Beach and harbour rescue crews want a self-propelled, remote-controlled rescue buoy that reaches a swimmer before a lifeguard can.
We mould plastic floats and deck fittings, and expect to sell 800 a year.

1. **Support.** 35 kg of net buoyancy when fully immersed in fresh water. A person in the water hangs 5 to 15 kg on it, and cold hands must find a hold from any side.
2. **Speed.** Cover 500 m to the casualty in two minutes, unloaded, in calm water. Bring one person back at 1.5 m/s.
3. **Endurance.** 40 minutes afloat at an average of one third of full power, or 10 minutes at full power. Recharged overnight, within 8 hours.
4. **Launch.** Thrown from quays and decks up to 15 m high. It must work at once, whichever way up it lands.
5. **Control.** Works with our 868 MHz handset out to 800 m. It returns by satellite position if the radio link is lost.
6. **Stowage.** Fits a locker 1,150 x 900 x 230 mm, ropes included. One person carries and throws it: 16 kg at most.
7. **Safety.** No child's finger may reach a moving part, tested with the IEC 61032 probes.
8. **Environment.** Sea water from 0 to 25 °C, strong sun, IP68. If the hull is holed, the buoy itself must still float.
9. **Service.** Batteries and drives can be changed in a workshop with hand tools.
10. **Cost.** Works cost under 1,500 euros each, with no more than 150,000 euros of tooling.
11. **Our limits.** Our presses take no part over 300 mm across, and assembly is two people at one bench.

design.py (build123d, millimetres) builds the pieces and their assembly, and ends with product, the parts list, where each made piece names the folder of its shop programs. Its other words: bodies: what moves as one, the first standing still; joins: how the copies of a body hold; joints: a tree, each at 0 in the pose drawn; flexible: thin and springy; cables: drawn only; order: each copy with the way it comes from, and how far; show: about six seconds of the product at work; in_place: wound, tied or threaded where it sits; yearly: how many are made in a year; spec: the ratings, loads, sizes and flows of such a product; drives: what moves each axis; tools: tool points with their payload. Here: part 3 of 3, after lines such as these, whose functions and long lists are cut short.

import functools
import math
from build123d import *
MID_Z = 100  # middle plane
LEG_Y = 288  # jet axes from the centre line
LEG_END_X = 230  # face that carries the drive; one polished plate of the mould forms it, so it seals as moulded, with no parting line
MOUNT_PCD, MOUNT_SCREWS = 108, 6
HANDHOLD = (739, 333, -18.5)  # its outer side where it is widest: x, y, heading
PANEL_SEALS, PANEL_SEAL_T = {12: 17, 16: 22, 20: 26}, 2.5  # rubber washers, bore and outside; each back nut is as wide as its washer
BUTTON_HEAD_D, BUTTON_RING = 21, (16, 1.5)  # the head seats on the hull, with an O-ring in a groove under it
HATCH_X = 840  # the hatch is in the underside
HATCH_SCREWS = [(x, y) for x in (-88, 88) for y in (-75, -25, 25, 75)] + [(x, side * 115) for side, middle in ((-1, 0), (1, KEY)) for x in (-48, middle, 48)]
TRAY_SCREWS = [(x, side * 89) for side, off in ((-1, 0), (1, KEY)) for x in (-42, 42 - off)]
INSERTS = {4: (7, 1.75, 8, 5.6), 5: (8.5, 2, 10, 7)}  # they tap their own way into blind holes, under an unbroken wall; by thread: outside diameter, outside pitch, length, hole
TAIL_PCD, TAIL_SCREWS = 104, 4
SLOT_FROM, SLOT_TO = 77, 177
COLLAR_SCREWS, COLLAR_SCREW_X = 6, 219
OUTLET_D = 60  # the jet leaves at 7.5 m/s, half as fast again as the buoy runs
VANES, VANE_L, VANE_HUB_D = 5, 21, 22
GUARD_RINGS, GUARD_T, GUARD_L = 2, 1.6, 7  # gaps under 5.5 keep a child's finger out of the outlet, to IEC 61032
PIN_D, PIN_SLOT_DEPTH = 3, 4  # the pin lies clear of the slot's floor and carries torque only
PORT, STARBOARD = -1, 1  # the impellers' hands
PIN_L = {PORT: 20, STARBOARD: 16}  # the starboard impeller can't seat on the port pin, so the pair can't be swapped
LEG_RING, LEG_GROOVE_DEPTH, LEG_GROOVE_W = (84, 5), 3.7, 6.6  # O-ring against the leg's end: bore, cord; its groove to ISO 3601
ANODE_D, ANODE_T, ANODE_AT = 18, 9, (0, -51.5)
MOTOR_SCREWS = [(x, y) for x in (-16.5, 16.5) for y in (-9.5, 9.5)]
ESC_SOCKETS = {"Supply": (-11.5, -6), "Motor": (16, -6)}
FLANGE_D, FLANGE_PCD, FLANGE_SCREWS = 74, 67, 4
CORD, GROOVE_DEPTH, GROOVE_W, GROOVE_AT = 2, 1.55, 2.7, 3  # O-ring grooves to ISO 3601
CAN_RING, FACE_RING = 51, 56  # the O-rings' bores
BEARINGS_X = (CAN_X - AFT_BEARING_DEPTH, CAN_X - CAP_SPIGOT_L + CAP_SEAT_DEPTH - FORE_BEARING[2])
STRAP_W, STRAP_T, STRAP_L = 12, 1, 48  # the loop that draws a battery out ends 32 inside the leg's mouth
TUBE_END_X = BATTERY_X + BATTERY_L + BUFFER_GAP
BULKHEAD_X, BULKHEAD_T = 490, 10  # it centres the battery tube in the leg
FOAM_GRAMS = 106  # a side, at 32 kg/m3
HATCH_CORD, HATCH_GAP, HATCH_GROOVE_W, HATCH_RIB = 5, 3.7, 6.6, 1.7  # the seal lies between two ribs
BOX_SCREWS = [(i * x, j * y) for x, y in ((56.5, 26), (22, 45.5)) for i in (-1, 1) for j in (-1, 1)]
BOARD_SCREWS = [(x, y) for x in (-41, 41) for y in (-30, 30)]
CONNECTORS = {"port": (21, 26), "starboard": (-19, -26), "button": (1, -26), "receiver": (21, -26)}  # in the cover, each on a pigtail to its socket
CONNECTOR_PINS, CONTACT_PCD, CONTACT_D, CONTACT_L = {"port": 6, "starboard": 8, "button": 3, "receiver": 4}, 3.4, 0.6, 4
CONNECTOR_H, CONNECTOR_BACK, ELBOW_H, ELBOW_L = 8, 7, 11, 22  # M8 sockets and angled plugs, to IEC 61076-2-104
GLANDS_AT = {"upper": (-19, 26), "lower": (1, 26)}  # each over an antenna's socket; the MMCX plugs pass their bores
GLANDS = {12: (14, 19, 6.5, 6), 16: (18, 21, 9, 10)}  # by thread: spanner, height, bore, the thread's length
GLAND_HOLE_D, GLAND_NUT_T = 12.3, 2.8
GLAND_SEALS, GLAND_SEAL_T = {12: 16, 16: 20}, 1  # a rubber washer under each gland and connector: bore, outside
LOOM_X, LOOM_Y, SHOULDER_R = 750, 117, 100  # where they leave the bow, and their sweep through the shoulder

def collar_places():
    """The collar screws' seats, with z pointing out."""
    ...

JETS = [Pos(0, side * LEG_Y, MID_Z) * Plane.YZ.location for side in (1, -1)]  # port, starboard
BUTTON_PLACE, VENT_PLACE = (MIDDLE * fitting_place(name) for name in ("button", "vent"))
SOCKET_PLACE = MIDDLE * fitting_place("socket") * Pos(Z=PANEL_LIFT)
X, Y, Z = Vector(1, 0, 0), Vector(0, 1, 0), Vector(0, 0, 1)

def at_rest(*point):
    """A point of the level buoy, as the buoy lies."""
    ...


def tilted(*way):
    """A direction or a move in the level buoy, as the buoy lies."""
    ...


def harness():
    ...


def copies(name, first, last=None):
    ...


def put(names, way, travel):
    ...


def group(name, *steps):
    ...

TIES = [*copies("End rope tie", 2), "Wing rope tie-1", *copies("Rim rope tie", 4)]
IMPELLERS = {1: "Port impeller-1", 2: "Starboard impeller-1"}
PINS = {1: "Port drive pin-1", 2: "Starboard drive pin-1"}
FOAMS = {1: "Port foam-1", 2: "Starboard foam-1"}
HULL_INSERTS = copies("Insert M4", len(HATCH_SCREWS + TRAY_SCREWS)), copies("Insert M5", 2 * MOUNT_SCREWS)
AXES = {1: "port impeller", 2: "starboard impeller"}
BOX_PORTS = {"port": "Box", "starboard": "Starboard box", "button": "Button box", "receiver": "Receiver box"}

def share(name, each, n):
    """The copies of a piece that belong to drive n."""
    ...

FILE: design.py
def drive_order(n):
    # The battery is plugged outside the leg; as it slides in, its leads are drawn back through the hatch and coiled.
    # A supply plug belongs to the battery's own leads, which let it be pushed in with the mount 110 off the leg; it is listed with the drive
    # The motor's three crimped contacts pass bush and gland one by one, and then snap into their plug.
    aft, fore = ([f"{end} bearing {ring} ring-{n}" for ring in ("inner", "outer")] for end in ("Aft", "Fore"))
    return [
        group(f"battery {n}", {"put": [f"Battery-{n}"]}, {"put": [f"Pull strap-{n}"], "in_place": "threaded"}, put(f"Battery plug-{n}", X, 30)),
        *[put(name, -X, TUBE_END_X - LEG_END_X + 10) for name in (f"Foam buffer-{n}", f"@battery {n}", f"Battery spacer-{n}")],
        group(f"rotor {n}", {"put": [f"Shaft-{n}"]}, put(f"Motor rotor-{n}", X, 65), put(aft, -X, 150), put(f"Seal sleeve-{n}", -X, 140), put(fore, X, 15)),
        group(f"cap {n}", {"put": [f"Motor cap-{n}"]}, put(f"Can O-ring-{n}", -X, 12), put(f"Cable bush-{n}", X, 20)),
        group(f"drive {n}", {"put": [f"Motor can-{n}"]}, put([f"Motor stator-{n}", f"Motor winding-{n}"], X, 75), put(f"Wave washer-{n}", X, 85), put(f"@rotor {n}", X, 220), put(f"@cap {n}", X, 20),
              put(share("Can screw", FLANGE_SCREWS, n), -X, 20), *[put(seal, -X, 135) for seal in share("Lip seal", 2, n)], put(f"Face O-ring-{n}", X, 10), put(f"Motor mount-{n}", X, 25),
              put(share("Cap screw", len(MOTOR_SCREWS), n), X, 25), put(f"Gland washer 16-{n}", X, 10), put(f"Mount gland-{n}", X, 15), put(f"Speed controller-{n}", X, 30), put(share("Controller screw", 2, n), X, 35),
              put([f"{kind} plug-{n}" for kind in ESC_SOCKETS], X, 15), put(f"Thrust washer-{n}", -X, 60), put(PINS[n], Y, 20), put(IMPELLERS[n], -X, 60), put(f"Hub washer-{n}", -X, 25), put(f"Hub nut-{n}", -X, 25),
              put(f"Anode-{n}", -X, 20), put(f"Anode screw-{n}", -X, 20), put(f"Mount O-ring-{n}", X, 50), put(f"Heat paste-{n}", X, 45)),
        put(f"@drive {n}", -X, 45), *[put(share(name, MOUNT_SCREWS, n), -X, 30) for name in ("Mount washer", "Mount screw")],
        group(f"nozzle {n}", {"put": [f"Nozzle-{n}"]}, put(f"Tail bush-{n}", X, 25)),
        group(f"housing {n}", {"put": [f"Jet housing-{n}"]}, put(f"Duct-{n}", X, 220), put(f"@nozzle {n}", -X, 10), put(share("Nozzle screw", TAIL_SCREWS, n), -X, 40)),
        put(f"@housing {n}", -X, 230),
        *[put(copy, Plane(JETS[n - 1] * place).z_dir, 15) for name in ("Collar sleeve", "Collar screw") for copy, place in zip(share(name, COLLAR_SCREWS, n), collar_places())],
    ]

def foam_order(n):
    """Tube and bulkhead close one leg's room, which is then filled; the bulkhead comes through the hatch and the shoulder, and slides over the tube."""
    inboard = Y if n == 2 else -Y
    ahead = LOOM_X - SHOULDER_R - BULKHEAD_X
    return [
        group(f"tube {n}", {"put": [f"Battery tube-{n}"]}, put(f"Tube end-{n}", X, 10)),
        put(f"@tube {n}", -X, TUBE_END_X - LEG_END_X + 15),
        {"put": [f"Bulkhead-{n}"], "path": [tilted(X * ahead), tilted(X * (HATCH_X - BULKHEAD_X - ahead) + inboard * LEG_Y), tilted(Z * -2 * MID_Z)]},
        {"put": [FOAMS[n]], "in_place": "poured"},
    ]


def fitting_order(place, outside, inside):
    """A fitting goes in from outside; its inner washer, nut and plugs come through the hatch."""
    out = Plane(place).z_dir
    over_hatch = Vector(HATCH_X, 0, MID_Z) - (place.position - out * 70)
    return [*[put(names, out, 50) for names in outside], *[{"put": [name], "path": [tilted(out * -50), tilted(over_hatch), tilted(Z * -130)]} for name in inside]]


def thread(male, d, pitch, start, end):
    return [{"male": male, "d": d, "pitch": pitch, "from": [0, 0, start], "to": [0, 0, end]}]


def stainless(name):
    return {"bought": name, "material": "stainless steel 316", "finish": "stainless steel"}


MOTOR = "frameless brushless motor 54 x 40, 8 poles, 330 KV, 22.2 V, 1000 W, 1.6 N m at 6000 rpm"
BUTTON = "sealed panel push button 16 mm, latching, flush, 3 A, IP68"
SOCKET = "sealed charging socket M20 with screw cap, 4 poles, 30 V, 5 A, IP68, two keyed sockets behind"
VENT = "PTFE membrane vent M12 x 1.5 with guard cap, O-ring and locknut, IP68"
ROPE = {"material": "polypropylene rope", "finish": "#e0240c plastic"}

product = {
    "name": "Remote-controlled rescue buoy",
    "yearly": 800,
    "pieces": {
        "Hull": {"folder": "hull", "material": "HDPE", "finish": "#ff6410 plastic"},
        "Jet housing": {"folder": "jet_housing", "material": "ASA", "finish": "#f53a1a plastic"},
        "Nozzle": {"folder": "nozzle", "material": "PA6-GF30", "finish": "black plastic"},
        "Duct": {"folder": "duct", "material": "PA6-GF30", "finish": "black plastic"},
        "Port impeller": {"folder": "port_impeller", "material": "aluminium A356", "finish": "black paint"},
        "Starboard impeller": {"folder": "starboard_impeller", "material": "aluminium A356", "finish": "black paint"},
        "Motor mount": {"folder": "motor_mount", "material": "aluminium 6061-T6", "finish": "anodised aluminium"},
        "Motor can": {"folder": "motor_can", "material": "aluminium 6061-T6", "finish": "red anodised aluminium"},
        "Motor cap": {"folder": "motor_cap", "material": "aluminium 6061-T6", "finish": "red anodised aluminium"},
        "Shaft": {"folder": "shaft", "material": "stainless steel 316", "finish": "stainless steel"},
        "Battery tube": {"folder": "battery_tube", "material": "aluminium 6063-T6", "finish": "aluminium"},
        "Tube end": {"folder": "tube_end", "material": "ABS", "finish": "grey plastic"},
        "Battery spacer": {"folder": "battery_spacer", "material": "ABS", "finish": "grey plastic"},
        "Bulkhead": {"folder": "bulkhead", "material": "foam", "finish": "dark grey foam"},  # closed-cell EVA foam
        "Hatch cover": {"folder": "hatch_cover", "material": "ASA", "finish": "#ff6410 plastic"},
        "Tray": {"folder": "tray", "material": "ABS", "finish": "grey plastic"},
        "Tray lid": {"folder": "tray_lid", "material": "aluminium 5052-H32", "finish": "aluminium"},
        "Foam buffer": {"folder": "foam_buffer", "material": "foam", "finish": "dark grey foam"},  # firm polyethylene foam of 100 kg/m3, 0.2 MPa at 25%
        "Control box base": {"folder": "control_box_base", "material": "PC", "finish": "light grey plastic"},
        "Control box cover": {"folder": "control_box_cover", "material": "PC", "finish": "light grey plastic"},
        "Control box gasket": {"folder": "control_box_gasket", "material": "foam", "finish": "black rubber"},  # closed-cell silicone sponge
        "Control board": {"folder": "control_board", "material": "FR4", "finish": "green plastic"},
        **{f"Insert M{d}": {**stainless(f"self-tapping threaded insert for plastics M{d} x {length}, outside {outside}"), "grams": grams, "threads": thread(False, d, pitch, 0, -length) + thread(True, outside, -lead, 0, -length)}
           for (d, (outside, lead, length, _)), pitch, grams in zip(INSERTS.items(), (0.7, 0.8), (1.3, 2.5))},
        **{name: {"bought": "two-part polyurethane pouring resin for closed-cell buoyancy foam, 32 kg/m3", "material": "rigid polyurethane resin foam", "finish": "#e8dcae foam", "grams": FOAM_GRAMS} for name in ("Port foam", "Starboard foam")},
        "Anode": {"bought": f"sacrificial disc anode {ANODE_D} x {ANODE_T}, aluminium-zinc-indium", "material": "aluminium", "finish": "aluminium", "grams": 6},
        "Collar sleeve": {**stainless("plain round spacer M4 x 3, outside 6"), "grams": 0.35},
        "Tray sleeve": {**stainless("plain round spacer M4 x 4, outside 6"), "grams": 0.45},
        "Hatch sleeve": {**stainless("plain round spacer M4 x 7, outside 6"), "grams": 0.8},
        **{name: {**stainless("large or penny washer ISO7093 M4, 12 x 1"), "grams": 0.77} for name in ("Hatch washer", "Tray washer")},
        "Seal sleeve": {"bought": "pump shaft sleeve 12 x 15 x 20, 99% alumina, ground to Ra 0.2, one end tapered", "material": "alumina ceramic", "finish": "white ceramic", "grams": 4.6},
        "Tail bush": {"bought": "flanged polymer plain bearing bush 6 x 8 x 6, flange 12 x 1, for use under water", "material": "PEEK", "finish": "black plastic", "grams": 0.25},
        "Pull strap": {"bought": f"polyester webbing {STRAP_W} x 120", "material": "polyester webbing", "finish": "yellow cloth", "grams": 1},
        "Heat paste": {"bought": "silicone heat-conducting paste, 3 W/m K", "material": "silicone", "finish": "light grey rubber", "grams": 1.8},
        "Reflective band": {"bought": "self-adhesive SOLAS reflective tape, 50 wide", "material": "PET", "finish": "#d9d8e4 plastic", "grams": 9, "flexible": True},
        "Grab rope": {"bought": "braided polypropylene rope 7 mm", "grams": 65, **ROPE},
        "End rope tie": {"bought": "braided polypropylene rope 7 x 210", "grams": 5, **ROPE},
        "Wing rope tie": {"bought": "braided polypropylene rope 7 x 170", "grams": 4, **ROPE},
        "Rim rope tie": {"bought": "braided polypropylene rope 7 x 160", "grams": 4, **ROPE},
        "Motor stator": {"bought": MOTOR, "material": "laminated silicon steel", "finish": "steel", "grams": 320},
        "Motor winding": {"bought": MOTOR, "material": "copper, potted", "finish": "copper", "grams": 150},
        "Motor rotor": {"bought": MOTOR, "material": "steel with neodymium magnets", "finish": "nickel", "grams": 170},
        **{f"{end} bearing {part} ring": {"bought": f"BEARING {size}", "material": "stainless steel 440C"} for end, size in (("Aft", 6001), ("Fore", 608)) for part in ("inner", "outer")},
        "Wave washer": {"bought": "wave spring washer for bearing 6001, 27.6 x 23 x 0.3, 40 N", "material": "stainless spring steel 301", "finish": "bright steel", "grams": 0.4, "flexible": True},
        "Lip seal": {"bought": "rotary shaft seal 15 x 26 x 7, type A, FKM, stainless spring, packed with waterproof grease", "material": "rubber FKM", "finish": "black rubber", "grams": 6},
        "Can O-ring": {"bought": f"ORING {CAN_RING}x{CORD}", "material": "rubber NBR"},
        "Face O-ring": {"bought": f"ORING {FACE_RING}x{CORD}", "material": "rubber NBR"},
        **{name: {"bought": f"ORING {bore}x{cord_d}", "material": "silicone"} for name, (bore, cord_d) in (("Mount O-ring", LEG_RING), ("Button O-ring", BUTTON_RING))},
        "Hatch seal": {"bought": f"solid silicone cord ring 210 x {HATCH_CORD}, 40 Shore A", "material": "silicone", "finish": "black rubber", "grams": 15},
        "Speed controller": {"bought": "potted sensorless brushless speed controller, 6S 25.2 V, 100 A, telemetry, thermistor input, aluminium base, keyed plugs", "material": "aluminium and epoxy", "finish": "blue paint", "grams": 90},
        **{f"{kind} plug": {"bought": f"keyed plug, {contacts}", "material": "PA6", "finish": "yellow plastic", "grams": grams} for kind, contacts, grams in (
            ("Supply", "2 poles of 90 A and 4 signal pins", 8), ("Battery", "2 poles of 5 A and 5 signal pins", 4), ("Motor", "3 snap-in 4.5 mm poles of 90 A", 9), ("Charging", "2 poles of 5 A", 1.5), ("Button", "3 poles of 3 A for 2.8 mm tabs", 2))},
        "Battery": {"bought": "lithium battery pack 6S, 22.2 V, 15 Ah, 75 A, 18 milliohm, sealed, with 80 A fuse, thermistor, protection board with on-off input and flying supply leads", "material": "lithium cells", "finish": "#2458b8 plastic", "grams": 1825},
        **{f"{BOX_PORTS[name]} connector": {"bought": f"circular connector M8 A, {pins} pins, panel, rear mount, 30 V, 1.5 A, IP68, on a pigtail with a JST PH plug", "material": "brass", "finish": "nickel-plated", "grams": 8,
                                            "threads": thread(True, 12, 1, 0, CONNECTOR_H) + thread(False, 8, 1, 2, CONNECTOR_H)} for name, pins in CONNECTOR_PINS.items()},
        "Connector nut": {"bought": "brass locknut M12 x 1", "material": "brass", "finish": "nickel-plated", "grams": 1.5, "threads": thread(False, 12, 1, 0, -GLAND_NUT_T)},
        **{f"{BOX_PORTS[name]} plug": {"bought": f"circular cable plug M8 A, {pins} pins, angled, moulded on its lead, IP68", "material": "PA6", "finish": "black plastic", "grams": 5, "threads": thread(True, 8, 1, 0, -5)}
           for name, pins in CONNECTOR_PINS.items()},
        "Lower satellite receiver": {"bought": "sealed GPS, Galileo and BeiDou receiver with patch antenna, 5 V, 0.2 W, self-adhesive", "material": "ABS", "finish": "black plastic", "grams": 22},
        "Radio antenna": {"bought": "self-adhesive blade antenna, 868 MHz, MMCX lead", "material": "ABS", "finish": "black plastic", "grams": 10},
        "Power switch body": {**stainless(BUTTON), "grams": 14, "threads": thread(True, 16, 1, 0, -15)},
        "Power switch button": {**stainless(BUTTON), "grams": 2.3},
        "Power switch nut": {**stainless(BUTTON), "grams": 2.6, "threads": thread(False, 16, 1, 0, -3)},
        "Charging socket": {"bought": SOCKET, "material": "PA6", "finish": "black plastic", "grams": 12, "threads": thread(True, 20, 1, 0, -12) + thread(True, 20, 1, 3, 10)},
        "Charging socket nut": {"bought": SOCKET, "material": "PA6", "finish": "black plastic", "grams": 1, "threads": thread(False, 20, 1, 0, -3)},
        "Charging socket cap": {"bought": SOCKET, "material": "PA6", "finish": "black plastic", "grams": 4, "threads": thread(False, 20, 1, 0, 8)},
        **{f"Sealing washer {bore}": {"bought": f"rubber sealing washer {bore} x {outside} x {PANEL_SEAL_T}", "material": "rubber EPDM", "finish": "black rubber", "grams": 0.5} for bore, outside in PANEL_SEALS.items()},
        **{name: {"bought": f"rubber sealing washer {bore} x {GLAND_SEALS[bore]} x {GLAND_SEAL_T}", "material": "rubber EPDM", "finish": "black rubber", "grams": 0.1} for name, bore in (("Gland washer 12", 12), ("Connector washer", 12), ("Gland washer 16", 16))},
        "Cable bush": {"bought": "rubber cable bush 8 x 10 x 15", "material": "rubber NBR", "finish": "black rubber", "grams": 0.6},
        "Mount gland": {"bought": "brass cable gland M16 x 1.5, long thread, cable 5 to 9 mm, IP68", "material": "brass", "finish": "nickel-plated", "grams": 25, "threads": thread(True, 16, 1.5, 0, -GLANDS[16][3])},
        "Box gland": {"bought": "brass cable gland M12 x 1.5, cable 3 to 6.5 mm, IP68", "material": "brass", "finish": "nickel-plated", "grams": 15, "threads": thread(True, 12, 1.5, 0, -GLANDS[12][3])},
        "Gland nut": {"bought": "brass locknut M12 x 1.5", "material": "brass", "finish": "nickel-plated", "grams": 1.5, "threads": thread(False, 12, 1.5, 0, -GLAND_NUT_T)},
        "Membrane vent": {"bought": VENT, "material": "PA6", "finish": "black plastic", "grams": 2.5, "threads": thread(True, 12, 1.5, 0, -10)},
        "Vent nut": {"bought": VENT, "material": "PA6", "finish": "black plastic", "grams": 0.5, "threads": thread(False, 12, 1.5, 0, -3)},
        "Port drive pin": stainless(f"ISO2338 {PIN_D}x{PIN_L[PORT]}"),
        "Starboard drive pin": stainless(f"ISO2338 {PIN_D}x{PIN_L[STARBOARD]}"),
        "Thrust washer": stainless("ISO7089 M10"),
        "Hub washer": stainless("ISO7089 M8"),
        "Mount washer": stainless("ISO7089 M5"),
        "Lid washer": stainless("ISO7089 M4"),
        "Hub nut": stainless("ISO7040 M8"),
        "Nozzle screw": stainless("TAPPING 2.9x13"),
        "Board screw": stainless("TAPPING 2.9x9.5"),
        # Every machine screw has a locking patch to DIN 267-28, which its name leaves out
        "Collar screw": stainless("ISO7380 M4x10"),
        "Mount screw": stainless("ISO4762 M5x14"),
        "Can screw": stainless("ISO4762 M3x10"),
        "Cap screw": stainless("ISO4762 M4x12"),
        "Controller screw": stainless("ISO4762 M3x8"),
        "Hatch screw": stainless("ISO7380 M4x14"),
        "Tray screw": stainless("ISO7380 M4x10"),
        "Lid screw": stainless("ISO7380 M4x8"),
        "Anode screw": stainless("ISO4762 M4x14"),
        "Box screw": stainless("ISO4762 M3x10"),
        "Clinch nut M3": stainless("CLINCH M3"),
        "Tray insert": {"bought": "INSERT M4x4"},
    },
    "bodies": {
        "hull": ["Hull-1"],
        **{AXES[n]: [f"Shaft-{n}", f"Motor rotor-{n}", f"Aft bearing inner ring-{n}", f"Fore bearing inner ring-{n}", f"Seal sleeve-{n}", f"Thrust washer-{n}", PINS[n], IMPELLERS[n], f"Hub washer-{n}", f"Hub nut-{n}"] for n in AXES},
        "button": ["Power switch button-1"],
    },
    "joins": [
        *[[f"Battery tube-{n}", "Hull-1", "stake"] for n in AXES],  # flared by the cone of the foaming mandrel, once the foam has set
        *[[f"Battery tube-{n}", f"Tube end-{n}", "glue"] for n in AXES],  # polyurethane adhesive
        *[[f"{name}-{n}", FOAMS[n], "glue"] for n in AXES for name in ("Battery tube", "Bulkhead")],  # the resin bonds to these; the hull holds it by its shape
        *[[band, "Hull-1", "glue"] for band in copies("Reflective band", 2)],  # the tape's own adhesive, on HDPE that is flame-treated by hand first
        *[[cord_tie, other, "tie"] for cord_tie in TIES for other in ("Hull-1", "Grab rope-1")],
        *[[name, f"Shaft-{n}", "press"] for n in AXES for name in (PINS[n], f"Aft bearing inner ring-{n}", f"Fore bearing inner ring-{n}")],
        *[[f"{part}-{n}", f"{seat}-{n}", "glue"] for n in AXES for part, seat in (("Motor stator", "Motor can"), ("Motor rotor", "Shaft"), ("Seal sleeve", "Shaft"))],  # retaining compound, which also seals under the sleeve
        *[[f"{part}-{n}", f"{seat}-{n}", "press"] for n in AXES for part, seat in (("Tail bush", "Nozzle"), ("Battery tube", "Bulkhead"))],
        *[[f"Pull strap-{n}", f"Battery-{n}", "linked"] for n in AXES],
        *[[f"Cable bush-{n}", f"Motor cap-{n}", "press"] for n in AXES],
        # Plugs are held by their sprung contacts and pull out by hand
        *[[f"{kind} plug-{n}", f"Speed controller-{n}", "press"] for kind in ESC_SOCKETS for n in AXES],
        *[[f"Battery plug-{n}", f"Battery-{n}", "press"] for n in AXES],
        *[[f"Charging plug-{n}", "Charging socket-1", "press"] for n in AXES],
        ["Button plug-1", "Power switch body-1", "press"],
        *[[seal, f"Motor can-{n}", "press"] for n in AXES for seal in share("Lip seal", 2, n)],
        *[[insert, "Tray-1", "press"] for insert in copies("Tray insert", 4)],  # pressed in hot
        *[[nut, "Tray lid-1", "press"] for nut in copies("Clinch nut M3", len(BOX_SCREWS))],
        *[[name, "Tray-1", "glue"] for name in ("Lower satellite receiver-1", "Radio antenna-2")],
        ["Radio antenna-1", "Control box cover-1", "glue"],
    ],
    "joints": [
        *[{"name": AXES[n], "type": "hinge", "on": "hull", "moves": AXES[n], "at": at_rest((JETS[n - 1] * Pos(Z=BEARINGS_X[0])).position), "axis": tilted(X)} for n in AXES],
        {"name": "power button", "type": "slide", "on": "hull", "moves": "button", "at": at_rest(BUTTON_PLACE.position), "axis": tilted(-Plane(BUTTON_PLACE).z_dir), "range": [0, 2.5]},
    ],
    "drives": [{"joint": AXES[n], "by": [f"Motor stator-{n}", f"Motor rotor-{n}"], "rated": 1.6, "peak": 1.9, "speed": 36000} for n in AXES],
    "tools": [{"on": "Hull-1", "at": at_rest(HANDHOLD[0], 0, 2 * MID_Z), "payload_kg": 35}],
    # Rails
    #   22.2 V (25.2 V full), 52 A (62 A peak), one in each leg: cells, the pack's 80 A fuse and anti-spark switch, its red and black 6 mm2 silicone leads, supply plug, 100 A speed controller.
    #   22.2 V, 0.3 A: each pack's switched 1 A outlet, battery plug, white five-core, control board J2 (starboard, by 8 pins) and J3 (port, by 6 pins), through a fuse and a diode each; the board makes 5 V and 3.3 V.
    #   25.2 V, 4 A charge to each pack: capped socket, charging plug, black two-core, battery plug, protection board, which blocks current back to the socket.
    # Loads and inputs
    #   Each motor, 55 A (66 A peak) in the phases: its speed controller, by a 90 A plug and 3 x 4 mm2 in PTFE through gland and cap; the rotor's position comes from back-EMF, and there is no brake.
    #   Speed controllers' throttle and telemetry: J2 and J3, the white five-core, through the pack and on by its white four-core; the board limits each motor to 6000 rpm, and a controller stops when its pulses fail.
    #   Gauge: a divider for each pack, ahead of its diode; the hand set shows the lower one. Each pack's thermistor reports through its controller, and the board eases both jets alike for a low or hot pack.
    #   Lower satellite receiver: J4, by 4 pins, blue four-core. Upper receiver, gyro, accelerometer and compass are on the board.
    #   Radio antennas: J5 (upper) and J6 (lower), coaxial leads; the board switches to the one that points at the sky.
    #   Power button: J1, by 3 pins, grey two-core, wired straight through to both packs' on-off inputs; letting it out cuts both drives.
    # The leads are long enough to lower the control unit out of the hatch, and to draw a drive and its battery out of a leg, before anything is unplugged; each leg's bow plugs pass the hole in its tube's end.
    "cables": harness(),
    "order": [
        {"put": ["Hull-1"]},
        # Each insert is driven flush on a threaded mandrel.
        put(HULL_INSERTS[0], -Z, 50),
        put(HULL_INSERTS[1], -X, 20),
        *foam_order(1),
        *foam_order(2),
        *fitting_order(BUTTON_PLACE, ["Button O-ring-1", ["Power switch body-1", "Power switch button-1"]], ["Sealing washer 16-1", "Power switch nut-1", "Button plug-1"]),
        *fitting_order(SOCKET_PLACE, ["Sealing washer 20-1", "Charging socket-1", "Charging socket cap-1"], ["Sealing washer 20-2", "Charging socket nut-1", *copies("Charging plug", 2)]),
        *fitting_order(VENT_PLACE, ["Membrane vent-1"], ["Sealing washer 12-1", "Vent nut-1"]),
        *drive_order(1),
        *drive_order(2),
        group("lid", {"put": ["Tray lid-1"]}, put(copies("Clinch nut M3", len(BOX_SCREWS)), -Z, 70)),
        group("box cover", {"put": ["Control box cover-1"]}, *[put(copies(name, len(GLANDS_AT)), way, 50) for name, way in (("Gland washer 12", Z), ("Box gland", Z), ("Gland nut", -Z))],
              put(copies("Connector washer", len(CONNECTORS)), -Z, 60), put([f"{port} connector-1" for port in BOX_PORTS.values()], -Z, 60), put(copies("Connector nut", len(CONNECTORS)), Z, 60), put("Radio antenna-1", Z, 25)),
        group("control unit", {"put": ["Tray-1"]}, put(copies("Tray insert", 2), X, 10), put(copies("Tray insert", 3, 4), -X, 10),
              put("@lid", Z, 25), *[put(copies(name, first, first + 1), way, 12) for name in ("Lid washer", "Lid screw") for first, way in ((1, X), (3, -X))], put("Control box base-1", Z, 10),
              put("Control board-1", Z, 20), put(copies("Board screw", len(BOARD_SCREWS)), Z, 20), put("Control box gasket-1", Z, 25), put("@box cover", Z, 30), put(copies("Box screw", len(BOX_SCREWS)), Z, 85),
              # The plugs of the legs and the button go on as the unit is offered up; they are listed with it
              put(["Lower satellite receiver-1", "Radio antenna-2"], -Z, 10), put([f"{port} plug-1" for port in BOX_PORTS.values()], Z, 30)),
        put("@control unit", -Z, 190),
        *[put(copies(name, len(TRAY_SCREWS)), -Z, 45) for name in ("Tray sleeve", "Tray washer", "Tray screw")],
        group("hatch", {"put": ["Hatch cover-1"]}, put("Hatch seal-1", Z, 10)),
        put("@hatch", -Z, 40),
        *[put(copies(name, len(HATCH_SCREWS)), -Z, 45) for name in ("Hatch sleeve", "Hatch washer", "Hatch screw")],
        {"put": copies("Reflective band", 2), "in_place": "wound"},
        {"put": TIES, "in_place": "tied"},
        {"put": ["Grab rope-1"], "in_place": "threaded"},
    ],
    "show": [
        {"move": {"power button": 2.5}, "seconds": 0.5},
        {"move": {"port impeller": -1080, "starboard impeller": 1080}, "seconds": 2, "steady": True},
        {"move": {"port impeller": -1200, "starboard impeller": 1800}, "seconds": 1, "steady": True},
        {"move": {"port impeller": -1920, "starboard impeller": 1920}, "seconds": 1, "steady": True},
        {"move": {"port impeller": -2880, "starboard impeller": 2880}, "seconds": 1.5, "steady": True},
    ],
    "spec": {
        "size": [1020, 780, 200],  # level, without the rope
        "grams": 13000, "volts": 22.2, "watts": 2300, "ip": 68,  # 1 kW at each shaft
        "flows": [{"of": "water", "bar": 0.4, "in": at_rest((SLOT_FROM + SLOT_TO) / 2, side * LEG_Y, MID_Z - 52), "out": at_rest(GUARD_L + 2, side * LEG_Y, MID_Z - (OUTLET_D + VANE_HUB_D) / 4)} for side in (1, -1)],
    },
}
